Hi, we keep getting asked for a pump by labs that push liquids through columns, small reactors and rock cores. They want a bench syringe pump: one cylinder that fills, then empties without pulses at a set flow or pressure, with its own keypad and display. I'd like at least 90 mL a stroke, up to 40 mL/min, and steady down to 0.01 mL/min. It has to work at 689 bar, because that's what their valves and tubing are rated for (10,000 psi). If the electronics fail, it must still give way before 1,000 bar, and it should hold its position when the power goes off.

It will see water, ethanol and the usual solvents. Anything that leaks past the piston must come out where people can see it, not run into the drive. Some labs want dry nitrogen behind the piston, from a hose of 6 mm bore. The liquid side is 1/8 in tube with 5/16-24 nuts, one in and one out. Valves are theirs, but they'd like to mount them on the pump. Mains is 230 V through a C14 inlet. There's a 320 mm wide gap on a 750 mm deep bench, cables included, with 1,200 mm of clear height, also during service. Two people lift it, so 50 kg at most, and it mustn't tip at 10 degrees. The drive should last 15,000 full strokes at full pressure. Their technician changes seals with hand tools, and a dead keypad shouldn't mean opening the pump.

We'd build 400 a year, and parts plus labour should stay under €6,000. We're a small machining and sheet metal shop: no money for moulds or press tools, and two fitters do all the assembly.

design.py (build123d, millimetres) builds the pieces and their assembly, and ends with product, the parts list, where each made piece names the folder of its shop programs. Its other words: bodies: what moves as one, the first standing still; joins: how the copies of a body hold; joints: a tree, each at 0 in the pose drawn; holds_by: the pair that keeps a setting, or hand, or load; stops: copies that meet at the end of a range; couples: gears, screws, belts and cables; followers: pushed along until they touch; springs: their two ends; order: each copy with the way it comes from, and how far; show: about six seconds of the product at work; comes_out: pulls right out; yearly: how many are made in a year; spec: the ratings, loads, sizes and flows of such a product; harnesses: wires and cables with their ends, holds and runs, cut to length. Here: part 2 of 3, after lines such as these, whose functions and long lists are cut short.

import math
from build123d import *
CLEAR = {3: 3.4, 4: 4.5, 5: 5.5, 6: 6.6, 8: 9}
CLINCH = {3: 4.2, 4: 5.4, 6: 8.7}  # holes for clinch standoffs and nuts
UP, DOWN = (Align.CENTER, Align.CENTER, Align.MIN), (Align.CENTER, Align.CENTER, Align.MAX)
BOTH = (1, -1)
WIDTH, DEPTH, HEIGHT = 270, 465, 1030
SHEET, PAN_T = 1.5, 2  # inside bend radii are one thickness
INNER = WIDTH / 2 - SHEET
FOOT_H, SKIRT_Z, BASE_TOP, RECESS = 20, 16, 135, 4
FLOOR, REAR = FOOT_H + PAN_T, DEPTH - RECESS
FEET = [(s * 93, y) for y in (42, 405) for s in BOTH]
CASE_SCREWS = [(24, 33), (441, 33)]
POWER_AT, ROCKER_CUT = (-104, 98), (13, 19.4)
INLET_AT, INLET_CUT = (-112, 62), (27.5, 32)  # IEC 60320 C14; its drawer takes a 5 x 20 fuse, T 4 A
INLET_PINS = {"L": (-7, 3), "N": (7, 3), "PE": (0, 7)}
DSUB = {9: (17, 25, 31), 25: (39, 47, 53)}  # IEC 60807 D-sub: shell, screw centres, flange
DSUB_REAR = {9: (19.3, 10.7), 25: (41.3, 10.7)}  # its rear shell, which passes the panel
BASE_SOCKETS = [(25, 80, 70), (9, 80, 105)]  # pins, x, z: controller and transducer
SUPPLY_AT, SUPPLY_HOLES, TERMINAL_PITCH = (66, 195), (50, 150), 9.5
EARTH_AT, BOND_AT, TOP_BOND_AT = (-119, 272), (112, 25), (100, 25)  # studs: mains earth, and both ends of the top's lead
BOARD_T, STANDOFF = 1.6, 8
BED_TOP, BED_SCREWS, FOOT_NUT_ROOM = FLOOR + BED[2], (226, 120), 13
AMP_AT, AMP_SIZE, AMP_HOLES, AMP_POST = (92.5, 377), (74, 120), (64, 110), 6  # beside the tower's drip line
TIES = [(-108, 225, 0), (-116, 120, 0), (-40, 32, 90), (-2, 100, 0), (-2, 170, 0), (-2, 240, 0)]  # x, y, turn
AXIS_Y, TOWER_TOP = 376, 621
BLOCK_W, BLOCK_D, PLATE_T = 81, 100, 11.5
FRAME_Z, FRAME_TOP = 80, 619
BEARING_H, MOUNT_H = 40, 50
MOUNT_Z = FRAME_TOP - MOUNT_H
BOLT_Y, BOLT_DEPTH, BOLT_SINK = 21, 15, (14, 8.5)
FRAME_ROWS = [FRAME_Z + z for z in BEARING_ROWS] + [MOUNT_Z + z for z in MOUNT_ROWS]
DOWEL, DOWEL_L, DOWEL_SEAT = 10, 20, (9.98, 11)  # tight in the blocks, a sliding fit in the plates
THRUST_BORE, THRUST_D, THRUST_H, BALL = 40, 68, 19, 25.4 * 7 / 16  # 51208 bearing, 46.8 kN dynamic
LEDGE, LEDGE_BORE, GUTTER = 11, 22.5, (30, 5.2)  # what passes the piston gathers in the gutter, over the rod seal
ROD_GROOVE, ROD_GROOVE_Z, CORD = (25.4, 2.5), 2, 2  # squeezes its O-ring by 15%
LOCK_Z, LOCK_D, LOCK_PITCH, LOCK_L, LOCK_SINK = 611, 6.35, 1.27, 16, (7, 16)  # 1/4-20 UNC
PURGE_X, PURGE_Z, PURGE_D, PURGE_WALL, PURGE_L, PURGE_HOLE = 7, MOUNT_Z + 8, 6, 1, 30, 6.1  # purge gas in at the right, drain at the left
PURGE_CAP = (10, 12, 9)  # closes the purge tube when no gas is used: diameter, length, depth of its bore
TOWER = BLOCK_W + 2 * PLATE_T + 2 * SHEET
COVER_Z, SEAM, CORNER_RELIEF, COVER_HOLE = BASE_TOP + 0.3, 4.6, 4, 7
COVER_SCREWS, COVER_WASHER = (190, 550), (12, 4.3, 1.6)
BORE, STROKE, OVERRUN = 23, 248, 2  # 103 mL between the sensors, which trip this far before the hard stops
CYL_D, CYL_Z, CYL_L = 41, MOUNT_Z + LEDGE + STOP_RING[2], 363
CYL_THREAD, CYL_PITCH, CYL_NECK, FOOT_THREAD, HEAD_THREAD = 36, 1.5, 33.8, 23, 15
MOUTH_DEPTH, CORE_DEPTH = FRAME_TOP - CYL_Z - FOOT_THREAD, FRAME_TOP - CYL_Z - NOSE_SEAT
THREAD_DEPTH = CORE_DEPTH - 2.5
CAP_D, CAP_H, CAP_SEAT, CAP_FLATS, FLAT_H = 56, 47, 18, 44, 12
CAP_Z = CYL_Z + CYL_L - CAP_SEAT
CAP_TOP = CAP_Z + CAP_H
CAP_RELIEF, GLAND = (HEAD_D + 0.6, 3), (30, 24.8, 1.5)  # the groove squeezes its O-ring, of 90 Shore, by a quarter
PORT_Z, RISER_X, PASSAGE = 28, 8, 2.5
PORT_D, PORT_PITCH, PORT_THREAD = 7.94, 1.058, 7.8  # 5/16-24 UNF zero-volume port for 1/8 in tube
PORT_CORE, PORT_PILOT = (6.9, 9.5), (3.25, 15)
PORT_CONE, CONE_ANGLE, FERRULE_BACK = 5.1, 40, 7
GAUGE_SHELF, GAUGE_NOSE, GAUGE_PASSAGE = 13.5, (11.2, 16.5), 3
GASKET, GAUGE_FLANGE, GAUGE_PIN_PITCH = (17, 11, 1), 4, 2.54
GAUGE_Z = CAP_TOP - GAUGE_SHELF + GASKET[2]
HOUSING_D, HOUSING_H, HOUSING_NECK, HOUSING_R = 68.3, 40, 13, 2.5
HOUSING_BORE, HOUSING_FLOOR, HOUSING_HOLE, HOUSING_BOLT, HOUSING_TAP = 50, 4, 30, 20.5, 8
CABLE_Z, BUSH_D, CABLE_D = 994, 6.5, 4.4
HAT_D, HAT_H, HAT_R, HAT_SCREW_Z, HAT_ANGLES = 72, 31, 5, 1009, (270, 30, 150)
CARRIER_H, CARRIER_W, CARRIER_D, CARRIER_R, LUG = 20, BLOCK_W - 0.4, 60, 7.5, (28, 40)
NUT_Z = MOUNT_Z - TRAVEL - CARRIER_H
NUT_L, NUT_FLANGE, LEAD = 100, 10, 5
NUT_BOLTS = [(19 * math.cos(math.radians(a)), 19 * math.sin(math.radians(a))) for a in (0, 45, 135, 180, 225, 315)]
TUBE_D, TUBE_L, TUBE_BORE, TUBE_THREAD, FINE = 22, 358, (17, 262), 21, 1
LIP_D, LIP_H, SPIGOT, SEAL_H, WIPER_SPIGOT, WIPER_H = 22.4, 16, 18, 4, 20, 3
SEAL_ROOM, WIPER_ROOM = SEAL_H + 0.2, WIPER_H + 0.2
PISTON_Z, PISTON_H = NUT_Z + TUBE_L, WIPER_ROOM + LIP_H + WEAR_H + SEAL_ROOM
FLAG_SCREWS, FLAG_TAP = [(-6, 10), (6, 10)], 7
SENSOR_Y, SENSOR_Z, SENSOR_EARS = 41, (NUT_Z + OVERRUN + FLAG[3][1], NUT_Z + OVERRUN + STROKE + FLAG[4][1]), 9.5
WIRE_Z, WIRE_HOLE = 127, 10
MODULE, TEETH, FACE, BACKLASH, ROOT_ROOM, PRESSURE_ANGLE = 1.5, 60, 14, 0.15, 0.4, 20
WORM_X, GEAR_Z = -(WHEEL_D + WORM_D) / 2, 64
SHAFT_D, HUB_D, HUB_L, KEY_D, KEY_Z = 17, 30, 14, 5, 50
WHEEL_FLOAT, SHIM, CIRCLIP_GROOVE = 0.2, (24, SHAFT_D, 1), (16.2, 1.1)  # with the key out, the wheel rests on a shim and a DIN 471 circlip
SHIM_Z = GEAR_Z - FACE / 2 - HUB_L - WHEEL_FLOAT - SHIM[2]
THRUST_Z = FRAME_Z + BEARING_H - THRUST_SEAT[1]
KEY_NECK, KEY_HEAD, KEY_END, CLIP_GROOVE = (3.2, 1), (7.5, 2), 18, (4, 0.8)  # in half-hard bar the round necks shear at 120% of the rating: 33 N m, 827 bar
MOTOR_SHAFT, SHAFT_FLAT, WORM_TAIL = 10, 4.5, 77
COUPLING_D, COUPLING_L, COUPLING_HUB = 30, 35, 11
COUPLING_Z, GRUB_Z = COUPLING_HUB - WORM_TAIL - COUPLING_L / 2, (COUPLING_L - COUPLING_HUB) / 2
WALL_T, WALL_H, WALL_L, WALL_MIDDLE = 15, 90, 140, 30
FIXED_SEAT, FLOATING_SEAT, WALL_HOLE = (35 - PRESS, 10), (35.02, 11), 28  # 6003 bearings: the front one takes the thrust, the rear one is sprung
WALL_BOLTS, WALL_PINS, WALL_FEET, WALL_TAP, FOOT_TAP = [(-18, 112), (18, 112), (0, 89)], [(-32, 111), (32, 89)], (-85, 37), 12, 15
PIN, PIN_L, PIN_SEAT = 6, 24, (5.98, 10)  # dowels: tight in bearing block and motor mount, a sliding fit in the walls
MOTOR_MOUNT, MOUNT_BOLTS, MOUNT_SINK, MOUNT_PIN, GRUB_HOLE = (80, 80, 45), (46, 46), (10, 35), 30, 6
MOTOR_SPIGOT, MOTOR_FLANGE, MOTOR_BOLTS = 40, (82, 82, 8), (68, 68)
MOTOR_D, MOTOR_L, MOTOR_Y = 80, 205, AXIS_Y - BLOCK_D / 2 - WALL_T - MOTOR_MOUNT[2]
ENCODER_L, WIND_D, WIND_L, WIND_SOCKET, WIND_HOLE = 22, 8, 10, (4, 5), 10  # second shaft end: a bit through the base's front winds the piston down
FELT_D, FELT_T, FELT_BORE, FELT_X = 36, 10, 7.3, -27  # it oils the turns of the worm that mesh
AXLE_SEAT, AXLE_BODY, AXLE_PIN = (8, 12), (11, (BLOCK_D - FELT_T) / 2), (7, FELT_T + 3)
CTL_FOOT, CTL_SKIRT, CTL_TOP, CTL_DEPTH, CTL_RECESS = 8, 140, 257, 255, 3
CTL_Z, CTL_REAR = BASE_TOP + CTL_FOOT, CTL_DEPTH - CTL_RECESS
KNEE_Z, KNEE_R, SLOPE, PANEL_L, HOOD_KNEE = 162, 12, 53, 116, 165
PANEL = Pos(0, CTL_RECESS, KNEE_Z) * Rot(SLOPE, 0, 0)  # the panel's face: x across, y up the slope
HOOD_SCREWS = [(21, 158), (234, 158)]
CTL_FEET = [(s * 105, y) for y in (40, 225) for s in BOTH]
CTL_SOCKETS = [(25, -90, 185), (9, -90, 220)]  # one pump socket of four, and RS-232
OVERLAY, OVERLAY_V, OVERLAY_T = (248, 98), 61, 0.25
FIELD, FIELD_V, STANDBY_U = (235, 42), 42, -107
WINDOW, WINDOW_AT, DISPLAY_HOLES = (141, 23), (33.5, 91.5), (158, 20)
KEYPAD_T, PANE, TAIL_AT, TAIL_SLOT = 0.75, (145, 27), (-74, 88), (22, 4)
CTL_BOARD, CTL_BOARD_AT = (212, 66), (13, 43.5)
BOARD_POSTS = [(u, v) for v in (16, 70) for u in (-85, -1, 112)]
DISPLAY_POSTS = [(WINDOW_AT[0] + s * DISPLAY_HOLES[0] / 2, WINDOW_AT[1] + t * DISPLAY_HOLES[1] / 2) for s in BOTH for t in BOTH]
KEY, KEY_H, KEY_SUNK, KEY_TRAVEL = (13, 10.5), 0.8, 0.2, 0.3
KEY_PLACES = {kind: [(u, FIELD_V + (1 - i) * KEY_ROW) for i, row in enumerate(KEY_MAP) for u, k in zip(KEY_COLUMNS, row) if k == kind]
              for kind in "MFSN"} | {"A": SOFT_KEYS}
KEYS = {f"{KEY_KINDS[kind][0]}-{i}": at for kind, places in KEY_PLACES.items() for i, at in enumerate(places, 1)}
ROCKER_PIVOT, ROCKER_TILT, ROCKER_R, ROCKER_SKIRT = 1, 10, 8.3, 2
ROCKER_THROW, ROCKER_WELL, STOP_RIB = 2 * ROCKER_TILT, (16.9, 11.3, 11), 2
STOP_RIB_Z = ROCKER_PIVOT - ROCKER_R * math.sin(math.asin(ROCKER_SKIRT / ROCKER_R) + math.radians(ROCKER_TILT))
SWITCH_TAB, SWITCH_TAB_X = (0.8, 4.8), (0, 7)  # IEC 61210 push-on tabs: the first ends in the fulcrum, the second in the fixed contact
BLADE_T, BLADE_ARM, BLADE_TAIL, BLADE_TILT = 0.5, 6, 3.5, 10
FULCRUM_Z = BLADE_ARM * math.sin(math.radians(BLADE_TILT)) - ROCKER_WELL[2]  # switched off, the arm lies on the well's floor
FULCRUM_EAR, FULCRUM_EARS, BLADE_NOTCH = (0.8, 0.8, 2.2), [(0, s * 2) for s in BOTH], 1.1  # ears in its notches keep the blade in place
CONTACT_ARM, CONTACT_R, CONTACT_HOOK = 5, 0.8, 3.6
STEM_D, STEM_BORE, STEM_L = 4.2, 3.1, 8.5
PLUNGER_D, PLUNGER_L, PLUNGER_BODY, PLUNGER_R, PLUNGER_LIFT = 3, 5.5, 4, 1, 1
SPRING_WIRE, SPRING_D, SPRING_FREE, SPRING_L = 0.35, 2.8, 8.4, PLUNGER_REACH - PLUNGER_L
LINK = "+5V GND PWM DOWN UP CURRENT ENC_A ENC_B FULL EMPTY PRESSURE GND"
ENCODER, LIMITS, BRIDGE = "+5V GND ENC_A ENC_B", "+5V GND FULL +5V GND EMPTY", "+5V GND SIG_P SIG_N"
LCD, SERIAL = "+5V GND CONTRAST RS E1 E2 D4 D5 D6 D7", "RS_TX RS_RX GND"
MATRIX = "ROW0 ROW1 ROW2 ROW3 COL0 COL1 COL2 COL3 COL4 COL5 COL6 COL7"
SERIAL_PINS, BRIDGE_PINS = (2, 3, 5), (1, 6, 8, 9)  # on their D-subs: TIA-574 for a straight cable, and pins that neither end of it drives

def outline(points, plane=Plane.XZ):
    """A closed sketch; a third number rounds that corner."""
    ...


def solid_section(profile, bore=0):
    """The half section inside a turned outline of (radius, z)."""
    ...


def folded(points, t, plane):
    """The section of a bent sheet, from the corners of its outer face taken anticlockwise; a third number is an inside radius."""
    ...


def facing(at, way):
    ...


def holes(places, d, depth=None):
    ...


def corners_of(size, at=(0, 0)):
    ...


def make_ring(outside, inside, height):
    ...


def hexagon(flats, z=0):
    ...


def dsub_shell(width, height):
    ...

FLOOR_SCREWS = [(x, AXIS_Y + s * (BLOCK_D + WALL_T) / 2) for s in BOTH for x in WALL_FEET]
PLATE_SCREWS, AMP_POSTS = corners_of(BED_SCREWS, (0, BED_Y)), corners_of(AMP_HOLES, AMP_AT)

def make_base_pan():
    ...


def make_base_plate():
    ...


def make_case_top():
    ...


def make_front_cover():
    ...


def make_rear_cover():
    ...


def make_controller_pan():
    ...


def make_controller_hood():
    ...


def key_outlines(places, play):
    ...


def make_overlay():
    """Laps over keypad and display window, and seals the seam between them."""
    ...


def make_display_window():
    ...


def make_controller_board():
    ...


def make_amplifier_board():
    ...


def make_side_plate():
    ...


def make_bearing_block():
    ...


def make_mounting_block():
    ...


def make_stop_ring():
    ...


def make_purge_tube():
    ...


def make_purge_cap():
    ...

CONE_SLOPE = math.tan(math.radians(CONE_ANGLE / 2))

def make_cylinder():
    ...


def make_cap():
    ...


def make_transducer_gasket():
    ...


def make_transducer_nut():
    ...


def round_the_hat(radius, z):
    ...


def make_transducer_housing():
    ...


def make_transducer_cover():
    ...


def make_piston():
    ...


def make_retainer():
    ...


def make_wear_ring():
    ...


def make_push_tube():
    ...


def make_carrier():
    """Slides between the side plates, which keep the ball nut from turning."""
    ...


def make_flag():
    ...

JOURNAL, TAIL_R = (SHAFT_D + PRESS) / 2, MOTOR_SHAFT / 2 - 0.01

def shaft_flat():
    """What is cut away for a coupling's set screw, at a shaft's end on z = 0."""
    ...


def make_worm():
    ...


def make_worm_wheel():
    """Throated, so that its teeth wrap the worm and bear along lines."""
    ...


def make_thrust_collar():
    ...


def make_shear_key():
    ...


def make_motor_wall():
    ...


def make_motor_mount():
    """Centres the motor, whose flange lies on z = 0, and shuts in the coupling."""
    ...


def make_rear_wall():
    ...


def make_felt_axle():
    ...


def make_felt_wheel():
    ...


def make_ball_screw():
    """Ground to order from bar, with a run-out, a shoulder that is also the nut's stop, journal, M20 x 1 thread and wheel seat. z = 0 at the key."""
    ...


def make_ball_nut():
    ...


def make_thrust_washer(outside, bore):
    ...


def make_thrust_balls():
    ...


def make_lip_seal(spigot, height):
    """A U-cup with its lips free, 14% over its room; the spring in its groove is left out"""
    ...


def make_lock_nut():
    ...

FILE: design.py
def make_motor():
    with BuildPart() as motor:
        Cylinder(MOTOR_D / 2, MOTOR_L, align=DOWN)
        chamfer(motor.edges().sort_by(Axis.Z)[0], 1.5)
        Box(*MOTOR_FLANGE, align=DOWN)
        holes(corners_of(MOTOR_BOLTS), CLEAR[5])
        Cylinder(25, MOTOR_L + ENCODER_L, align=DOWN)  # encoder
        Cylinder(MOTOR_SPIGOT / 2 - 0.02, 2, align=UP)
        with Locations((0, 0, 18 - MOTOR_L)):  # brush caps
            Cylinder(7, MOTOR_D + 8, rotation=(0, 90, 0))
        Hole(MOTOR_SHAFT / 2 + 0.03, 40)
        Hole(WIND_D / 2 + 0.03)
    return motor.part


def make_motor_shaft():
    with BuildPart() as shaft:
        with Locations((0, 0, 20)):
            Cylinder(TAIL_R, 59.9, align=DOWN)
        Cylinder(WIND_D / 2, MOTOR_L + ENCODER_L + WIND_L, align=DOWN)
        extrude(hexagon(WIND_SOCKET[0], -MOTOR_L - ENCODER_L - WIND_L), WIND_SOCKET[1], mode=Mode.SUBTRACT)
        add(Pos(0, 0, 20) * shaft_flat(), mode=Mode.SUBTRACT)
    return shaft.part


def make_coupling():
    # Both hubs and the spider are drawn as one
    with BuildPart() as coupling:
        Cylinder(COUPLING_D / 2, COUPLING_L)
        Hole(MOTOR_SHAFT / 2)
        holes([facing((0, -COUPLING_D / 2, s * GRUB_Z), (0, -1, 0)) for s in BOTH], 5, COUPLING_D / 2)
    return coupling.part


def make_transducer():
    """The nut passes over stem and pins, and the cable is soldered on afterwards."""
    top = CABLE_Z - 2 - GAUGE_Z
    with BuildPart() as transducer:
        revolve(solid_section([(5.4, -3), (5.4, 0), (8.5, 0), (8.5, GAUGE_FLANGE), (5.5, GAUGE_FLANGE), (5.5, top)]))
        with Locations((0, 0, top)), GridLocations(GAUGE_PIN_PITCH, 0, 4, 1):
            Cylinder(0.4, 4, align=UP)
    return transducer.part


def make_ferrule():
    seat = FERRULE_BACK - PORT_CORE[1]
    with BuildPart() as ferrule:
        revolve(solid_section([(PORT_CONE / 2 - 2.2 * CONE_SLOPE, seat - 2.2), (PORT_CONE / 2, seat), (PORT_CONE / 2, 0)], 3.2))
    return ferrule.part


def make_port_nut():
    with BuildPart() as nut:
        Cylinder(PORT_D / 2, 9, align=UP)
        extrude(hexagon(9.5, 9), 4.5)
        Hole(1.65)
    return nut.part


def make_cable_bush():
    barb = (HOUSING_BORE - HOUSING_D) / 2 - 0.35
    with BuildPart() as bush:
        revolve(solid_section([(3, barb - 2), (3.9, barb), (BUSH_D / 2, barb), (BUSH_D / 2, 0), (4.3, 0), (3, 6)], CABLE_D - 0.2))
    return bush.part


def make_limit_sensor():
    with BuildPart() as sensor:
        Box(26, 13, 3, align=UP)
        with GridLocations(0, 9, 1, 2):
            Box(7, 4, 12, align=UP)
        holes([(s * SENSOR_EARS, 0) for s in BOTH], 3.2)
    return sensor.part


def terminal(k):
    """The head of one of the supply's screws: L, N, earth, three minus, three plus."""
    return -49.75 + k * TERMINAL_PITCH, -99, 19.5


def make_supply():
    with BuildPart() as supply:
        Box(115, 215, 1.5, align=UP)
        with Locations((0, 8.5)):
            Box(115, 198, 30, align=UP)
            with Locations((0, 0, 30)), GridLocations(0, 12, 1, 14):
                Box(90, 4, 2, mode=Mode.SUBTRACT)
        with Locations((terminal(4)[0], -98)):
            Box(9 * TERMINAL_PITCH + 1.5, 15, 17, align=UP)
        with Locations(*[terminal(k) for k in range(9)]):
            Cylinder(3.3, 2.5, align=DOWN)
        holes(corners_of(SUPPLY_HOLES), 4, 5)
    return supply.part


def make_inlet():
    with BuildPart() as inlet:
        with BuildSketch():
            RectangleRounded(31, 36, 2)
        extrude(amount=3)
        with BuildSketch():
            RectangleRounded(INLET_CUT[0] - 0.4, INLET_CUT[1] - 0.4, 2.3)
        extrude(amount=-24)
        well = outline([(-12.3, -3.3), (12.3, -3.3), (12.3, 8.3), (7.3, 13.3), (-7.3, 13.3), (-12.3, 8.3)], Plane.XY.offset(3))
        extrude(well, -16.5, mode=Mode.SUBTRACT)
        with Locations(*INLET_PINS.values()):
            with Locations((0, 0, -14)):
                Box(2, 4, 15.5, align=UP)
            with Locations((0, 0, -24)):
                Box(0.8, 6.3, 8, align=DOWN)
        for s in BOTH:  # snaps
            x = INLET_CUT[0] / 2
            extrude(outline([(s * (x - 0.5), -PAN_T - 0.1), (s * (x + 0.7), -PAN_T - 0.1), (s * (x - 0.5), -PAN_T - 7)]), 4, both=True)
        with Locations((0, -10.2, 3)):  # fuse drawer
            Box(23, 7, 1)
    return inlet.part


def make_rocker_housing():
    floor, half = -ROCKER_WELL[2], SWITCH_TAB[0] / 2
    contact = (Pos(0, 0, FULCRUM_Z) * Rot(0, -BLADE_TILT, 0) * Pos(CONTACT_ARM, 0, BLADE_T + CONTACT_R)).position
    with BuildPart() as housing:
        with BuildSketch():
            RectangleRounded(21, 15, 1)
        extrude(amount=2)
        chamfer(housing.edges().group_by(Axis.Z)[-1], 0.5)
        Box(18.9, 12.7, 12.5, align=DOWN)
        for s in BOTH:  # snaps
            extrude(outline([(s * 9.4, -1.6), (s * 10.2, -3.3), (s * 9.4, -8)]), 2.9, both=True)
        Box(*ROCKER_WELL[:2], 2 * ROCKER_WELL[2], mode=Mode.SUBTRACT)
        with Locations((0, 0, floor)), Locations(*corners_of([side - STOP_RIB for side in ROCKER_WELL[:2]])):  # the rocker's ends land on these ribs
            Box(STOP_RIB, STOP_RIB, STOP_RIB_Z - floor, align=UP)
        with Locations((0, 0, ROCKER_PIVOT)):
            Cylinder(0.65, 12.2, rotation=(90, 0, 0), mode=Mode.SUBTRACT)
        with Locations(*[(x, 0, -12.5) for x in SWITCH_TAB_X]):
            Box(*SWITCH_TAB, 7.5, align=DOWN)
        extrude(outline([(-half, floor), (half, floor), (0, FULCRUM_Z)]), SWITCH_TAB[1] / 2, both=True)
        with Locations((0, 0, floor)), Locations(*FULCRUM_EARS):
            Box(*FULCRUM_EAR, align=UP)
        with Locations((SWITCH_TAB_X[1] + half, 0, contact.Z)):  # the second tab hooks over the blade's arm
            Box(*SWITCH_TAB, contact.Z - floor, align=(Align.MAX, Align.CENTER, Align.MAX))
            Box(CONTACT_HOOK, SWITCH_TAB[1], SWITCH_TAB[0], align=(Align.MAX, Align.CENTER, Align.MIN))
        with Locations(contact):
            Sphere(CONTACT_R, arc_size2=0, align=DOWN)
    return housing.part


def make_rocker():
    with BuildPart() as rocker:
        extrude(outline([(0, 1.3), (-ROCKER_R, 2.8), (-ROCKER_R, -ROCKER_SKIRT), (ROCKER_R, -ROCKER_SKIRT), (ROCKER_R, 2.8)]), 5.5, both=True)
        Cylinder(ROCKER_R, 11, rotation=(90, 0, 0), mode=Mode.INTERSECT)
        Cylinder(0.6, 12.1, rotation=(90, 0, 0))
        Cylinder(STEM_D / 2, STEM_L, align=DOWN)
        Cylinder(STEM_BORE / 2, STEM_L, align=DOWN, mode=Mode.SUBTRACT)
    return rocker.part


def make_rocker_plunger():
    with BuildPart() as plunger:
        Cylinder(PLUNGER_D / 2, PLUNGER_BODY, align=DOWN)
        Cylinder(PLUNGER_R, PLUNGER_L - PLUNGER_R, align=DOWN)
        with Locations((0, 0, PLUNGER_R - PLUNGER_L)):
            Sphere(PLUNGER_R)
    return plunger.part


def make_contact_blade():
    with BuildPart() as blade:
        with BuildSketch():
            with Locations((-BLADE_TAIL, 0)):
                Rectangle(BLADE_TAIL + BLADE_ARM, SWITCH_TAB[1], align=(Align.MIN, Align.CENTER))
            with Locations(*FULCRUM_EARS):
                Rectangle(BLADE_NOTCH, BLADE_NOTCH, mode=Mode.SUBTRACT)
        extrude(amount=BLADE_T)
    return blade.part


def make_keypad():
    """A sealed laminate. Its keys are embossed in its unbroken face, and are drawn apart as its moving parts."""
    with BuildPart() as keypad:
        with BuildSketch():
            with Locations((0, OVERLAY_V)):
                RectangleRounded(*OVERLAY, 5)
            with Locations(WINDOW_AT):
                RectangleRounded(PANE[0] + 0.4, PANE[1] + 0.4, 2, mode=Mode.SUBTRACT)
            with Locations((STANDBY_U, FIELD_V)):
                Rectangle(ROCKER_CUT[0], ROCKER_CUT[1] + 1.1, mode=Mode.SUBTRACT)  # clears the rocker's snaps, under its bezel
        extrude(amount=KEYPAD_T)
        extrude(Pos(0, 0, KEYPAD_T) * key_outlines(KEYS.values(), 0.02), -KEY_SUNK - KEY_TRAVEL, mode=Mode.SUBTRACT)
    return keypad.part


def make_key():
    with BuildPart() as key:
        extrude(key_outlines([(0, 0)], 0), KEY_H)
        fillet(key.edges().group_by(Axis.Z)[-1], 0.4)
    return key.part


def make_display():
    with BuildPart() as display:
        with BuildSketch():
            RectangleRounded(WINDOW[0] - 0.6, WINDOW[1] - 0.6, 2)
        extrude(amount=-SHEET - 0.3)
        with Locations((0, 0, -STANDOFF)):
            Box(147, 25, STANDOFF - SHEET - 0.3, align=UP)
            Box(166, 28, BOARD_T, align=DOWN)
            Box(27.4, 5.8, BOARD_T + 7, align=DOWN)  # ten-pin socket
        holes(corners_of(DISPLAY_HOLES), 3.2)
    return display.part


def make_dsub(pins):
    shell, screws, flange = DSUB[pins]
    with BuildPart() as socket:
        Box(flange, 12.5, 1, align=UP)
        extrude(dsub_shell(shell, 8), 7)
        extrude(dsub_shell(*DSUB_REAR[pins]), -4)
        Box(shell - 2, 6, 6, align=DOWN)
        holes([(s * screws / 2, 0) for s in BOTH], 3.1)
    return socket.part


def make_jack_screw():
    with BuildPart() as screw:
        extrude(hexagon(5), 5)
        holes([(0, 0, 5)], 2.8, 4)
        Cylinder(1.5, 7, align=DOWN)
    return screw.part


def make_board_post():
    with BuildPart() as post:
        revolve(solid_section([(2.8, 0), (3.25, 0.45), (3.25, AMP_POST - 0.45), (2.8, AMP_POST)]))
        extrude(Rot(0, 0, 30) * hexagon(5.5), AMP_POST, mode=Mode.INTERSECT)
        holes([(0, 0, AMP_POST)], 3, 4.5)
        revolve(solid_section([(1.2, -6), (1.5, -5.7), (1.5, -0.75), (1.18, -0.75), (1.18, 0)]))
    return post.part


def make_foot():
    with BuildPart() as foot:
        revolve(outline([(3.2, 0), (3.2, -5.6), (6.5, -5.6), (6.5, -FOOT_H), (16, -FOOT_H, 3), (19, 0)]))
    return foot.part


def make_bumper():
    with BuildPart() as bumper:
        Cone(8.4, 10, CTL_FOOT, align=DOWN)
    return bumper.part


def make_tie_mount():
    with BuildPart() as mount:
        Box(19, 19, 1.5, align=UP)
        Box(6, 9, 4.5, align=UP)
        with Locations((0, 0, 1.5)):
            Box(6, 4.5, 1.8, align=UP, mode=Mode.SUBTRACT)
    return mount.part


# Standard parts

def make_cap_screw(d, length):
    head, key = {4: (7, 3), 5: (8.5, 4), 6: (10, 5), 8: (13, 6)}[d]  # ISO 4762
    with BuildPart() as screw:
        revolve(solid_section([(d / 2 - 0.5, -length), (d / 2, 0.5 - length), (d / 2, 0), (head / 2, 0), (head / 2, 0.9 * d), (head / 2 - 0.1 * d, d)]))
        extrude(hexagon(key, d), -0.55 * d, mode=Mode.SUBTRACT)
    return screw.part


def make_button_screw(d, length):
    head, key = {3: (5.7, 2), 4: (7.6, 2.5), 6: (10.5, 4)}[d]  # ISO 7380
    with BuildPart() as screw:
        Cylinder(head / 2, 0.55 * d, align=UP)
        fillet(screw.edges().sort_by(Axis.Z)[-1], 0.46 * d)
        Cylinder(d / 2, length, align=DOWN)
        extrude(hexagon(key, 0.55 * d), -0.33 * d, mode=Mode.SUBTRACT)
    return screw.part


def make_pin(d, length, key=0):
    """A dowel pin that stands on z = 0 or, with a key size, a set screw that hangs from it."""
    with BuildPart() as pin:
        Cylinder(d / 2, length, align=DOWN if key else UP)
        chamfer(pin.edges().filter_by(GeomType.CIRCLE), d / 10)
        if key:
            extrude(hexagon(key), -0.55 * d, mode=Mode.SUBTRACT)
    return pin.part


def make_nut(d, flats, height):
    with BuildPart() as nut:
        extrude(hexagon(flats), height)
        Hole(d / 2)
    return nut.part


def make_clinch_nut(d, outside, height):
    with BuildPart() as nut:
        revolve(solid_section([(CLINCH[d] / 2, -0.9), (CLINCH[d] / 2, 0), (outside / 2, 0), (outside / 2, height)], d))
    return nut.part


def make_earth_stud():
    with BuildPart() as stud:
        Cylinder(2, 12, align=UP)
    return stud.part


def make_earth_tab():
    with BuildPart() as tab:  # DIN 46244 blade, bent up by 45 degrees
        extrude(folded([(-4, 0), (6, 0), (15, 9)], 0.8, Plane.XZ), 6.3 / 2, both=True)
        Cylinder(4, 0.8, align=UP)
        Hole(4.3 / 2)
    return tab.part


def make_e_clip():
    with BuildPart() as clip:  # DIN 6799
        add(make_ring(9, CLIP_GROOVE[0], 0.7))
        extrude(outline([(0, -1.7), (5, -1.7), (5, 1.7), (0, 1.7)], Plane.XY), 1, mode=Mode.SUBTRACT)
    return clip.part


def make_circlip():
    r = CIRCLIP_GROOVE[0] / 2
    with BuildPart() as clip:  # DIN 471
        with BuildSketch():
            with Locations((0, 0.5)):
                Circle(r + 1.8)
            with Locations((0, -r)):
                Rectangle(10, 7.6)
            Circle(r + 3.8, mode=Mode.INTERSECT)
            Circle(r, mode=Mode.SUBTRACT)
            with Locations((0, -r - 1.5)):
                Rectangle(3.3, 8, mode=Mode.SUBTRACT)
                with GridLocations(6.7, 0, 2, 1):
                    Circle(0.85, mode=Mode.SUBTRACT)
        extrude(amount=1)
    return clip.part


def make_torus(radius, cord):
    with BuildPart() as torus:
        Torus(radius, cord / 2)
    return torus.part


# Places

def on_axis(z):
    return Pos(0, AXIS_Y, z)


def both_sides(x, places):
    """Right side first, each facing outward."""
    return [facing((s * x, y, z), (s, 0, 0)) for s in BOTH for y, z in places]


def inward(places, depth):
    return [PANEL * Pos(u, v, -depth) * Rot(0, 180, 0) for u, v in places]


FLIP = Rot(180, 0, 0)
WORM_AT = Pos(WORM_X, AXIS_Y, GEAR_Z) * Rot(-90, 0, 0)
MOTOR_AT = Pos(WORM_X, MOTOR_Y, GEAR_Z) * Rot(-90, 0, 0)
MOTOR_WALL_AT = WORM_AT * Pos(0, 0, -BLOCK_D / 2) * Rot(0, 0, 180)
REAR_WALL_AT = WORM_AT * Pos(0, 0, BLOCK_D / 2) * FLIP
COUPLING_AT = WORM_AT * Pos(0, 0, COUPLING_Z)
KEY_AT = on_axis(KEY_Z) * Rot(0, 90, 0)
PLATES = [Location(Plane((s * BLOCK_W / 2, AXIS_Y, FRAME_Z), (0, 0, 1), (s, 0, 0))) for s in BOTH]
SENSORS = [Pos(BLOCK_W / 2, AXIS_Y + SENSOR_Y, z) * Rot(0, -90, 0) for z in SENSOR_Z]
PORTS = both_sides(CAP_D / 2 - FERRULE_BACK, [(AXIS_Y, CAP_Z + PORT_Z)])
ROCKERS = [Pos(POWER_AT[0], RECESS, POWER_AT[1]) * Rot(90, 0, 90), PANEL * Pos(STANDBY_U, FIELD_V, KEYPAD_T) * Rot(0, 0, 90)]
STEMS = [at * Pos(0, 0, ROCKER_PIVOT) * Rot(0, -ROCKER_TILT, 0) for at in ROCKERS]
BLADES = [at * Pos(0, 0, FULCRUM_Z) * Rot(0, BLADE_TILT, 0) for at in ROCKERS]
INLET = Pos(INLET_AT[0], REAR, INLET_AT[1]) * Rot(-90, 0, 180)
SOCKETS = [(pins, Pos(x, y, z) * Rot(-90, 0, 180)) for y, some in ((REAR, BASE_SOCKETS), (CTL_REAR, CTL_SOCKETS)) for pins, x, z in some]
STUDS = [(Pos(*EARTH_AT, FLOOR), PAN_T), (Pos(*BOND_AT, FLOOR), PAN_T), (Pos(*TOP_BOND_AT, BASE_TOP - SHEET) * Rot(0, 180, 0), SHEET)]
TAB_AT = STUDS[2][0]
JACKS = [at * Pos(s * DSUB[pins][1] / 2, 0) for pins, at in SOCKETS for s in BOTH]

if __name__ == "__main__":
    m3, m4, m6 = make_button_screw(3, 6), make_button_screw(4, 6), make_button_screw(6, 12)
    m5, m8, dowel, standoff = make_cap_screw(5, 20), make_cap_screw(8, 16), make_pin(DOWEL, DOWEL_L), make_ring(CLINCH[3], 3, STANDOFF)
    pin, key, key_w = make_pin(PIN, PIN_L), make_key(), KEYPAD_T - KEY_SUNK
    assembly = Compound(children=[
        Pos(0, 0, FOOT_H) * make_base_pan(),  # Base pan-1
        Pos(0, 0, BED_TOP) * make_base_plate(),  # Base plate-1
        *[Pos(*p, FOOT_H) * FLIP * m6 for p in PLATE_SCREWS],  # Plate screw
        Pos(0, 0, SKIRT_Z) * make_case_top(),  # Case top-1
        *[at * FLIP * make_clinch_nut(4, 7.9, 2) for at in both_sides(INNER - PAN_T, CASE_SCREWS) + both_sides(INNER - SHEET, HOOD_SCREWS)],  # Case nut
        *[at * m4 for at in both_sides(WIDTH / 2, CASE_SCREWS) + both_sides(WIDTH / 2, HOOD_SCREWS)],  # Case screw
        *[Pos(*p, FOOT_H) * make_foot() for p in FEET],  # Foot
        *[Pos(*p, FLOOR) * make_clinch_nut(6, 11, 4) for p in FEET],  # Foot nut
        *[Pos(*p, FOOT_H - 5.6) * FLIP * m6 for p in FEET],  # Foot screw
        on_axis(COVER_Z) * make_front_cover(),  # Front cover-1
        on_axis(COVER_Z) * Rot(0, 0, 180) * make_rear_cover(),  # Rear cover-1
        *[at * make_ring(*COVER_WASHER) for at in both_sides(TOWER / 2, [(AXIS_Y, z) for z in COVER_SCREWS])],  # Cover washer
        *[at * make_button_screw(4, 10) for at in both_sides(TOWER / 2 + COVER_WASHER[2], [(AXIS_Y, z) for z in COVER_SCREWS])],  # Cover screw

        on_axis(FRAME_Z) * make_bearing_block(),  # Bearing block-1
        on_axis(MOUNT_Z) * make_mounting_block(),  # Mounting block-1
        *[at * make_side_plate() for at in PLATES],  # Side plate
        *[at * m8 for at in both_sides(BLOCK_W / 2 + PLATE_T - BOLT_SINK[1], [(AXIS_Y + s * BOLT_Y, z) for z in FRAME_ROWS for s in BOTH])],  # Frame screw
        *[at * dowel for at in both_sides((BLOCK_W - DOWEL_L) / 2, [(AXIS_Y, z) for z in FRAME_ROWS])],  # Dowel
        on_axis(MOUNT_Z + LEDGE) * make_stop_ring(),  # Stop ring-1
        facing((0, AXIS_Y - CYL_NECK / 2 - LOCK_L, LOCK_Z), (0, -1, 0)) * make_pin(LOCK_D, LOCK_L, 3.18),  # Lock screw-1
        facing((PURGE_X, AXIS_Y + (BLOCK_D - PURGE_L) / 2, PURGE_Z), (0, 1, 0)) * make_purge_tube(),  # Purge tube-1
        facing((PURGE_X, AXIS_Y + (BLOCK_D + PURGE_L) / 2 - PURGE_CAP[2], PURGE_Z), (0, 1, 0)) * make_purge_cap(),  # Purge cap-1
        facing((-PURGE_X, AXIS_Y + (BLOCK_D - PURGE_L) / 2, PURGE_Z), (0, 1, 0)) * make_purge_tube(),  # Drain tube-1
        on_axis(MOUNT_Z + ROD_GROOVE_Z + ROD_GROOVE[1] / 2) * make_torus((TUBE_D + CORD) / 2, CORD),  # Rod seal-1
        *[at * make_limit_sensor() for at in SENSORS],  # Limit sensor
        *[at * Pos(s * SENSOR_EARS, 0, 3) * make_button_screw(3, 8) for at in SENSORS for s in BOTH],  # Sensor screw

        on_axis(KEY_Z) * make_ball_screw(),  # Ball screw-1
        on_axis(NUT_Z) * make_ball_nut(),  # Ball nut-1
        on_axis(THRUST_Z) * make_thrust_washer(THRUST_D, THRUST_BORE + 2),  # Thrust bearing race-1
        on_axis(THRUST_Z) * make_thrust_balls(),  # Thrust bearing balls-1
        on_axis(THRUST_Z + THRUST_H) * FLIP * make_thrust_washer(THRUST_D - 0.2, THRUST_BORE),  # Thrust bearing washer-1
        on_axis(THRUST_Z + THRUST_H) * make_thrust_collar(),  # Thrust collar-1
        *[on_axis(FRAME_Z + z) * make_ring(42, 27.4, 12) for z in (12, 0)],  # Screw bearing outer
        *[on_axis(FRAME_Z + z) * make_ring(27, 20, 12) for z in (12, 0)],  # Screw bearing inner
        on_axis(FRAME_Z - 6) * make_lock_nut(),  # Lock nut-1
        on_axis(GEAR_Z) * make_worm_wheel(),  # Worm wheel-1
        on_axis(SHIM_Z) * make_ring(*SHIM),  # Wheel shim-1
        on_axis(SHIM_Z - 1) * make_circlip(),  # Wheel circlip-1
        KEY_AT * make_shear_key(),  # Shear key-1
        KEY_AT * Pos(0, 0, HUB_D / 2 + 0.15) * Rot(0, 0, 180) * make_e_clip(),  # Clip-1
        WORM_AT * make_worm(),  # Worm-1
        COUPLING_AT * make_coupling(),  # Coupling-1
        *[COUPLING_AT * facing((0, -SHAFT_FLAT - 10, s * GRUB_Z), (0, -1, 0)) * make_pin(5, 10, 2.5) for s in BOTH],  # Set screw
        MOTOR_WALL_AT * make_motor_wall(),  # Motor wall-1
        REAR_WALL_AT * make_rear_wall(),  # Rear wall-1
        *[at * FLIP * make_ring(35, 23.2, 10) for at in (MOTOR_WALL_AT, REAR_WALL_AT)],  # Worm bearing outer
        *[at * FLIP * make_ring(22.8, SHAFT_D, 10) for at in (MOTOR_WALL_AT, REAR_WALL_AT)],  # Worm bearing inner
        *[facing((x, AXIS_Y - s * (BLOCK_D / 2 + WALL_T), z), (0, -s, 0)) * make_cap_screw(6, 25) for s in BOTH for x, z in WALL_BOLTS],  # Wall screw
        *[facing((x, AXIS_Y - s * (BLOCK_D / 2 + WALL_T), z), (0, s, 0)) * pin for s in BOTH for x, z in WALL_PINS],  # Wall dowel
        REAR_WALL_AT * Pos(0, 0, -FLOATING_SEAT[1]) * make_ring(34.6, 29, FLOATING_SEAT[1] - FIXED_SEAT[1]),  # Wave washer-1
        *[Pos(*p, FOOT_H) * FLIP * make_button_screw(6, 25) for p in FLOOR_SCREWS],  # Floor screw
        MOTOR_AT * make_motor_mount(),  # Motor mount-1
        *[MOTOR_WALL_AT * Pos(s * MOUNT_PIN, 0, -PIN_L) * pin for s in BOTH],  # Mount dowel
        *[MOTOR_AT * Pos(*p, MOUNT_SINK[1]) * FLIP * m5 for p in corners_of(MOUNT_BOLTS)],  # Mount screw
        MOTOR_AT * make_motor(),  # Motor-1
        MOTOR_AT * make_motor_shaft(),  # Motor shaft-1
        *[MOTOR_AT * Pos(*p, -MOTOR_FLANGE[2]) * FLIP * m5 for p in corners_of(MOTOR_BOLTS)],  # Motor screw
        REAR_WALL_AT * Pos(FELT_X, 0) * make_felt_axle(),  # Felt axle-1
        REAR_WALL_AT * Pos(FELT_X, 0, AXLE_BODY[1] + 0.15) * make_felt_wheel(),  # Felt wheel-1
        REAR_WALL_AT * Pos(FELT_X, 0, AXLE_BODY[1] + FELT_T + 0.35) * make_e_clip(),  # Clip-2

        on_axis(NUT_Z) * make_carrier(),  # Carrier-1
        *[on_axis(NUT_Z - NUT_FLANGE) * Pos(*p) * FLIP * m5 for p in NUT_BOLTS],  # Carrier screw
        Pos(0, AXIS_Y + LUG[1] + SHEET, NUT_Z) * Rot(90, 0, 0) * make_flag(),  # Flag-1
        *[facing((x, AXIS_Y + LUG[1] + SHEET, NUT_Z + z), (0, 1, 0)) * m3 for x, z in FLAG_SCREWS],  # Flag screw
        on_axis(NUT_Z) * make_push_tube(),  # Push tube-1
        on_axis(PISTON_Z) * make_piston(),  # Piston-1
        on_axis(PISTON_Z + WIPER_ROOM + LIP_H) * make_wear_ring(),  # Wear ring-1
        on_axis(PISTON_Z + PISTON_H - SEAL_ROOM) * make_lip_seal(SPIGOT, SEAL_H),  # Piston seal-1
        on_axis(PISTON_Z + WIPER_ROOM) * FLIP * make_lip_seal(WIPER_SPIGOT, WIPER_H),  # Wiper seal-1
        on_axis(PISTON_Z + PISTON_H) * make_retainer(),  # Retainer-1

        on_axis(CYL_Z) * make_cylinder(),  # Cylinder-1
        on_axis(CAP_Z) * make_cap(),  # Cap-1
        on_axis(CAP_Z + CAP_SEAT + GLAND[2] / 2) * make_torus((GLAND[0] - CORD) / 2, CORD),  # Cap seal-1
        *[at * make_ferrule() for at in PORTS],  # Ferrule
        *[at * make_port_nut() for at in PORTS],  # Port nut
        on_axis(CAP_TOP - GAUGE_SHELF) * make_transducer_gasket(),  # Transducer gasket-1
        on_axis(GAUGE_Z) * make_transducer(),  # Transducer-1
        on_axis(GAUGE_Z + GAUGE_FLANGE) * make_transducer_nut(),  # Transducer nut-1
        on_axis(CAP_TOP) * make_transducer_housing(),  # Transducer housing-1
        *[on_axis(CAP_TOP + HOUSING_FLOOR) * Pos(s * HOUSING_BOLT, 0) * make_cap_screw(4, 10) for s in BOTH],  # Housing screw
        facing((0, AXIS_Y + HOUSING_D / 2, CABLE_Z), (0, 1, 0)) * make_cable_bush(),  # Cable bush-1
        on_axis(HEIGHT - HAT_H) * make_transducer_cover(),  # Transducer cover-1
        *[on_axis(0) * at * m3 for at in round_the_hat(HAT_D / 2, HAT_SCREW_Z)],  # Top screw

        Pos(*SUPPLY_AT, FLOOR) * make_supply(),  # Power supply-1
        *[Pos(*p, FOOT_H) * FLIP * m4 for p in corners_of(SUPPLY_HOLES, SUPPLY_AT)],  # Supply screw
        INLET * make_inlet(),  # Mains inlet-1
        *[at * Pos(0, 0, -t) * make_earth_stud() for at, t in STUDS],  # Earth stud
        TAB_AT * make_earth_tab(),  # Earth tab-1
        *[at * Pos(0, 0, 0.8) * make_ring(8, 4.3, 0.5) for at, _ in STUDS],  # Earth washer
        *[at * Pos(0, 0, 1.3) * make_nut(4, 7, 3.2) for at, _ in STUDS],  # Earth nut
        *[Pos(x, y, FLOOR) * Rot(0, 0, turn) * make_tie_mount() for x, y, turn in TIES],  # Tie mount
        *[at * make_rocker_housing() for at in ROCKERS],  # Rocker switch
        *[at * make_rocker() for at in STEMS],  # Rocker
        *[at * Pos(0, 0, -SPRING_L) * make_ring(SPRING_D, SPRING_D - 2 * SPRING_WIRE, SPRING_L) for at in STEMS],  # Rocker spring
        *[at * Pos(0, 0, -SPRING_L) * make_rocker_plunger() for at in STEMS],  # Rocker plunger
        *[at * make_contact_blade() for at in BLADES],  # Contact blade
        Pos(*AMP_AT, BED_TOP + AMP_POST) * make_amplifier_board(),  # Amplifier board-1
        *[Pos(*p, BED_TOP) * make_board_post() for p in AMP_POSTS],  # Board post
        *[Pos(*p, BED_TOP + AMP_POST + BOARD_T) * make_button_screw(3, 5) for p in AMP_POSTS],  # Post screw
        *[at * make_dsub(pins) for pins, at in SOCKETS if pins == 25],  # Link socket
        *[at * make_dsub(pins) for pins, at in SOCKETS if pins == 9],  # Signal socket
        *[at * Pos(0, 0, 1) * make_jack_screw() for at in JACKS],  # Jack screw
        *[at * Pos(0, 0, -t) * FLIP * make_nut(3, 5.5, 2.4) for at, t in zip(JACKS, [PAN_T] * 4 + [SHEET] * 4)],  # Jack nut

        Pos(0, 0, CTL_Z) * make_controller_pan(),  # Controller pan-1
        Pos(0, 0, CTL_SKIRT) * make_controller_hood(),  # Controller hood-1
        *[Pos(*p, CTL_Z) * make_bumper() for p in CTL_FEET],  # Controller foot
        PANEL * make_keypad(),  # Keypad-1
        PANEL * Pos(0, 0, KEYPAD_T) * make_overlay(),  # Overlay-1
        PANEL * Pos(*WINDOW_AT) * make_display_window(),  # Display window-1
        PANEL * Pos(*WINDOW_AT) * make_display(),  # Display-1
        inward([CTL_BOARD_AT], STANDOFF)[0] * make_controller_board(),  # Controller board-1
        *[at * standoff for at in inward(BOARD_POSTS + DISPLAY_POSTS, 0)],  # Standoff
        *[at * m3 for at in inward(BOARD_POSTS + DISPLAY_POSTS, STANDOFF + BOARD_T)],  # Board screw
        *[PANEL * Pos(*p, key_w) * key for p in KEY_PLACES["M"]],  # Menu key
        *[PANEL * Pos(*p, key_w) * key for p in KEY_PLACES["F"]],  # Function key
        *[PANEL * Pos(*p, key_w) * key for p in KEY_PLACES["S"]],  # Stop key
        *[PANEL * Pos(*p, key_w) * key for p in KEY_PLACES["N"]],  # Number key
        *[PANEL * Pos(*p, key_w) * key for p in KEY_PLACES["A"]],  # Soft key
    ])


# The product

def made(name, material, finish, **more):
    return {name: {"folder": name.lower().replace(" ", "_"), "material": material, "finish": finish, **more}}


def unit(name, material, finish, grams, **more):
    return {"bought": name, "material": material, "finish": finish, "grams": grams, **more}


def thread(male, d, pitch, start, end, at=(0, 0)):
    return {"male": male, "d": d, "pitch": pitch, "from": [*at, start], "to": [*at, end]}


def copies(name, first, last):
    return [f"{name}-{i}" for i in range(first, last + 1)]


def put(names, way=None, travel=30):
    return {"put": [names] if isinstance(names, str) else names} | ({"from": way, "travel": travel} if way else {})


def led(names, *path):
    return put(names) | {"path": path}


def from_both_sides(name, each, first=1):
    return [put(copies(name, first, first + each - 1), RIGHT), put(copies(name, first + each, first + 2 * each - 1), LEFT)]


def whole_switch(i):
    return [f"{name}-{i}" for name in ("Rocker switch", "Rocker", "Rocker spring", "Rocker plunger", "Contact blade")]


def point(place, *at):
    return [round(v, 3) for v in (place * Pos(*at)).position]


RIGHT, LEFT, BACK, FRONT, ABOVE, BELOW = [1, 0, 0], [-1, 0, 0], [0, 1, 0], [0, -1, 0], [0, 0, 1], [0, 0, -1]
OUTSIDE, INSIDE = point(Rot(SLOPE, 0, 0), 0, 0, 1), point(Rot(SLOPE, 0, 0), 0, 0, -1)
FROM_BEHIND = [point(Rot(SLOPE, 0, 0), 0, 0, -10), [0, 90, 0], [0, 0, 120]]
BEIGE, BRIGHT = "#c6c0a6 paint", "polished stainless steel"
# At 689 bar the barrel bears 174 MPa and its head groove 188. Bar to EN 1.4429 yields at 280 MPa, and the groove bursts at 2,460 bar.
WET = "stainless steel 316LN"
BALL_SCREW = "ground ball screw and long nut 16 x 5, ten circuits, 29 kN dynamic, 74 kN static, ends to order"
# At 689 bar the screw takes 27 N m: the motor gives 0.7 N m at 50 mL/min (1,444 rpm), and 1.3 N m to start the worm at a friction of 0.15.
MOTOR = "brushed DC servo motor 48 V 250 W, 6 A, 1500 rpm, 1.8 N m, square flange, with 500-line encoder and second shaft end 8 x 10 with 4 mm hexagon socket"
ROCKER = f"snap-in rocker switch, red, 1-pole, 10 A 250 V, 3 N, with plunger spring of 1.26 N/mm, free length {SPRING_FREE}"
SWITCHES = list(enumerate(("power", "standby"), 1))
KEYPAD = "sealed polyester membrane keypad, 32 snap dome switches of 3.4 N, 12-way tail, self-adhesive"
THRUST = "thrust ball bearing 51208, 40 x 68 x 19"
MOTOR_TURN = 360 * TEETH / LEAD  # degrees for each mm of the piston
BAR = 689
THRUST_N = round(BAR / 10 * math.pi * BORE ** 2 / 4)
RUN, REFILL = "Function key-2", "Function key-6"


# Wiring

def header(board_name, ref, **more):
    return {"board": f"{board_name} board-1", "ref": ref, **more}


def end(on, by, at, out, **more):
    return {"on": on, "by": by, "at": at, "out": out, **more}


def terminals(on, by, place, out, pins):
    pins = {name: point(place, *at) for name, at in pins.items()}
    return end(on, by, [sum(axis) / len(pins) for axis in zip(*pins.values())], out, pins=pins)


def supply_forks(**screws):
    return terminals("Power supply-1", "fork", Pos(*SUPPLY_AT, FLOOR), FRONT, {name: terminal(k) for name, k in screws.items()}) | {"row": ABOVE}


def rocker_tabs(k, out):
    return terminals(f"Rocker switch-{k + 1}", "spade 4.8", ROCKERS[k], out, {str(pin): (x, 0, -16) for pin, x in enumerate(SWITCH_TAB_X, 1)})


def solder_cups(k):
    return end(SOCKET_NAMES[k], "solder", point(SOCKETS[k][1], 0, 0, -6), FRONT, row=RIGHT, pitch=2.77)


def dsub_plug(k, **more):
    return end(SOCKET_NAMES[k], f"D-sub {SOCKETS[k][0]}", point(SOCKETS[k][1], 0, 0, 7), BACK, row=RIGHT, **more)


def tie(k):
    x, y, turn = TIES[k - 1]
    return {"tie": f"Tie mount-{k}", "at": [x, y, FLOOR + 7.5], "along": RIGHT if turn else BACK}


def tape(on, at, along):
    return {"by": "tape", "on": on, "at": at, "along": along}


def signals(nets, a, b, first=1, pins=range(1, 26)):
    """pins: those taken at a; at b they follow on from first."""
    return [[net, f"{a}.{pins[k]}", f"{b}.{k + first}", f"AWG26 {COLOURS[k]}", 0.2] for k, net in enumerate(nets)]


def screened(nets, d, a, b, pins=range(1, 26)):
    return [{"kind": f"{len(nets)}x0.14 screened cable", "d": d, "from": a, "to": b,
             "cores": [[net, str(k + 1), str(pins[k]), COLOURS[k], 0.2] for k, net in enumerate(nets)]}]


def jumper(name, after, nets, a, b, *way, pins=range(1, 26), **holds):
    """Twisted wires from the pins of a to those of b."""
    return {"name": name, "after": after, "ends": {"a": a, "b": b}, "holds": holds, "runs": [{"via": ["a", *way, "b"], "cover": "twisted"}],
            "wires": signals(nets.split(), "a", "b", pins=pins)}


COLOURS = "red black white yellow green blue brown orange violet grey pink black".split()
SOCKET_NAMES = ["Link socket-1", "Signal socket-1", "Link socket-2", "Signal socket-2"]
LEADS = (BLOCK_W / 2 - 1.6, AXIS_Y + SENSOR_Y + 5)  # the sensors' leads run down the right plate, behind the flag
HARNESSES = [
    {"name": "Mains", "after": "Rocker switch-1",
     "ends": {"inlet": terminals("Mains inlet-1", "spade 6.3", INLET, FRONT, {name: (*p, -28) for name, p in INLET_PINS.items()}),
              "earth": end("Earth stud-1", "ring M4", [*EARTH_AT, FLOOR], BACK), "switch": rocker_tabs(0, BACK), "supply": supply_forks(L=0, N=1, PE=2)},
     "holds": {"t1": tie(1), "t2": tie(2), "t3": tie(3), "fork": tape("Base pan-1", [PAN_T + 2.9 - INNER, 360, 50], BACK)},
     "runs": [["inlet", 70, "fork", 145, "t1", 110, "t2", 135, "t3", 100, "supply"], ["fork", 90, "earth"], ["t2", 125, "switch"]],
     "wires": [[net, a, b, f"0.75 mm2 {colour} 600 V", amps] for net, a, b, colour, amps in (
         ("L", "inlet.L", "switch.1", "brown", 1), ("L_ON", "switch.2", "supply.L", "brown", 1), ("N", "inlet.N", "supply.N", "blue", 1),
         ("PE", "inlet.PE", "earth.1", "green-yellow", 0), ("PE", "earth.1", "supply.PE", "green-yellow", 0))]},
    {"name": "Top earth", "after": "Rocker switch-1", "runs": [["pan", 190, [35, 25, 80], "top"]],  # a free loop, so that the top lifts to unplug it
     "wires": [["PE", "pan.1", "top.1", "0.75 mm2 green-yellow 600 V", 0]],
     "ends": {"pan": end("Earth stud-2", "ring M4", [*BOND_AT, FLOOR], LEFT), "top": end("Earth tab-1", "spade 6.3", point(TAB_AT, 11, 0, 5.5), [-1, 0, -1])}},
    {"name": "Drive", "after": "Earth nut-1",
     "ends": {"supply": supply_forks(minus=5, plus=6), "motor": end("Motor-1", "lead", point(MOTOR_AT, 32, 0, -MOTOR_L), FRONT, row=ABOVE, pitch=3),
              "feed": header("Amplifier", "J1"), "bridge": header("Amplifier", "J2")},
     "holds": {"t4": tie(4), "t5": tie(5), "t6": tie(6), "fork": {"at": [50, 303, 74], "along": RIGHT}},
     "runs": [["supply", 130, [50, 65, 58], [5, 68, 52], "t4", 71, "t5", 71, "t6", 120, [2, 290, 60], "fork", 60, "feed"],
              ["fork", 75, "bridge"], ["motor", 105, [-10, 40, 52], "t4"]],
     "wires": [["+48V", "supply.plus", "feed.1", "AWG18 red", 4.4], ["GND", "supply.minus", "feed.2", "AWG18 black", 4.4],
               ["MOTOR_A", "motor.1", "bridge.1", "AWG18 orange", 6], ["MOTOR_B", "motor.2", "bridge.3", "AWG18 grey", 6]]},
    jumper("Encoder", "Earth nut-1", ENCODER, end("Motor-1", "lead", point(MOTOR_AT, 0, -25, -MOTOR_L - 12), ABOVE, row=RIGHT, pitch=1.2),
           header("Amplifier", "J3"), 125, "motor", 140, "mount", 70, "wall", 130, [66, 315, 100],
           motor=tape("Motor-1", point(MOTOR_AT, 0, -MOTOR_D / 2 - 1.3, -MOTOR_L / 2), BACK),
           mount=tape("Motor mount-1", point(MOTOR_AT, 25, -MOTOR_MOUNT[1] / 2 - 1.3, 22), [1, 1, 0]),
           wall=tape("Motor wall-1", [30, MOTOR_Y + MOTOR_MOUNT[2] - 1.3, 100], RIGHT)),
    {"name": "Limits", "after": "Earth nut-1",
     "ends": {"board": header("Amplifier", "J4", fitted_in_place=True),
              **{name: end(f"Limit sensor-{k + 1}", "lead", [*LEADS, SENSOR_Z[k] - 13], BELOW, row=BACK, pitch=1) for k, name in enumerate(("full", "empty"))}},
     "holds": {f"p{k}": tape("Side plate-1", [*LEADS, z], BELOW) for k, z in enumerate((495, 415, 335, 245, 160), 1)},
     "runs": [["empty", 44, "p1", 81, "p2", 81, "p3", 92, [LEADS[0], LEADS[1] + 3.5, SENSOR_Z[0]], "p4"], ["full", 36, "p4", 86, "p5"],
              {"via": ["p5", 135, [BLOCK_W / 2 + PLATE_T / 2, AXIS_Y + SENSOR_Y, WIRE_Z], "board"], "cover": "sleeve"}],
     "wires": signals(LIMITS.split()[:3], "full", "board") + signals(LIMITS.split()[3:], "empty", "board", 4)},
    jumper("Pump socket", "Jack nut-1", LINK, solder_cups(0), header("Amplifier", "J6"), 45),
    jumper("Transducer socket", "Jack nut-1", BRIDGE, solder_cups(1), header("Amplifier", "J5"), 90, pins=BRIDGE_PINS),
    {"name": "Transducer cable", "after": "Cover screw-4",
     "ends": {"gauge": end("Transducer-1", "solder", [0, AXIS_Y + 0.4, CABLE_Z], BACK, row=RIGHT, pitch=GAUGE_PIN_PITCH),
              "strip": {"by": "strip", "at": [0, AXIS_Y + 14, CABLE_Z], "along": BACK}, "plug": dsub_plug(1, fitted_in_place=True)},
     "holds": {"bush": {"by": "Cable bush-1", "at": [0, AXIS_Y + HOUSING_D / 2, CABLE_Z], "along": BACK},
               **{f"c{k}": tape("Rear cover-1", [22, AXIS_Y + (TOWER + CABLE_D) / 2, z], BELOW) for k, z in enumerate(range(600, 190, -135), 1)}},
     "runs": [["gauge", 13, "strip", 20.2, "bush", 420, [14, 447, 950], "c1", 136, "c2", 136, "c3", 136, "c4", 220, [55, 540, 120], "plug"]],
     "wires": signals(BRIDGE.split(), "gauge", "strip"), "cables": screened(BRIDGE.split(), CABLE_D, "strip", "plug", BRIDGE_PINS)},
    {"name": "Drain hose", "runs": [["tube", 185, [-12, 485, 540], "c1", 111, "c2", 111, "c3", 210, [-22, 478, 150], "waste"]],
     "holds": {f"c{k}": tape("Rear cover-1", [-22, AXIS_Y + TOWER / 2 + 4, z], BELOW) for k, z in enumerate((440, 330, 220), 1)},
     "cables": [{"kind": "PU hose 8x6", "d": 8, "from": "tube", "to": "waste"}],
     "ends": {"tube": end("Drain tube-1", "fitting", [-PURGE_X, AXIS_Y + (BLOCK_D + PURGE_L) / 2, PURGE_Z], BACK),
              "waste": {"by": "open", "at": [-22, 485, 30], "out": ABOVE}}},
    jumper("Controller socket", "Jack nut-5", LINK, solder_cups(2), header("Controller", "J1"), 130, "floor", 120,
           floor=tape("Controller pan-1", [-70, 135, CTL_Z + SHEET + 2.1], BACK)),
    jumper("Serial socket", "Jack nut-5", SERIAL, solder_cups(3), header("Controller", "J3"), 148, "floor", 150, pins=SERIAL_PINS,
           floor=tape("Controller pan-1", [-45, 138, CTL_Z + SHEET + 1.1], BACK)),
    jumper("Display", "Jack nut-5", LCD, end("Display-1", "JST XH 10", point(PANEL, *WINDOW_AT, -STANDOFF - BOARD_T - 7), INSIDE, row=LEFT),
           header("Controller", "J2"), 125),
    {"name": "Keypad tail", "after": "Jack nut-5", "runs": [["a", 55, "b"]],
     "ends": {"a": end("Keypad-1", "lead", point(PANEL, *TAIL_AT), INSIDE, row=LEFT), "b": header("Controller", "J6")},
     "cables": [{"kind": "ribbon 12-way", "from": "a", "to": "b", "cores": [[net, str(k), str(k), "grey", 0.01] for k, net in enumerate(MATRIX.split(), 1)]}]},
    {"name": "Standby", "after": "Jack nut-5", "ends": {"a": rocker_tabs(1, INSIDE), "b": header("Controller", "J4")}, "runs": [["a", 60, "b"]],
     "wires": [["STANDBY", "a.1", "b.1", "AWG22 white", 0.01], ["GND", "a.2", "b.2", "AWG22 black", 0.01]]},
    {"name": "Pump cable", "ends": {"controller": dsub_plug(2), "pump": dsub_plug(0)},
     "runs": [["controller", 480, [-90, 440, 150], [-50, 550, 110], [40, 570, 75], "pump"]], "cables": screened(LINK.split(), 6.3, "controller", "pump")},
]

product = {
    "name": "High pressure syringe pump, 103 mL",
    "yearly": 400,
    "pieces": {
        **made("Base pan", "steel DC01", BEIGE), **made("Case top", "steel DC01", BEIGE),
        **made("Front cover", "steel DC01", BEIGE), **made("Rear cover", "steel DC01", BEIGE),
        **made("Controller pan", "steel DC01", BEIGE), **made("Controller hood", "steel DC01", BEIGE),
        **made("Overlay", "PET", "#b9b8b0 plastic"), **made("Display window", "PET", "clear"),
        **made("Controller board", "FR4", "green plastic"), **made("Amplifier board", "FR4", "green plastic"),
        **made("Side plate", "steel C45", "nickel"), **made("Bearing block", "steel C45", "blackened steel"),
        **made("Mounting block", "steel C45", "nickel", threads=[thread(False, CYL_THREAD, CYL_PITCH, MOUNT_H - THREAD_DEPTH, MOUNT_H - MOUTH_DEPTH)]),
        **made("Stop ring", "bronze CuSn12", "bronze"), **made("Purge tube", "stainless steel 316", "stainless steel"),
        **made("Purge cap", "PTFE", "white plastic"),
        **made("Drain tube", "stainless steel 316", "stainless steel", folder="purge_tube"),
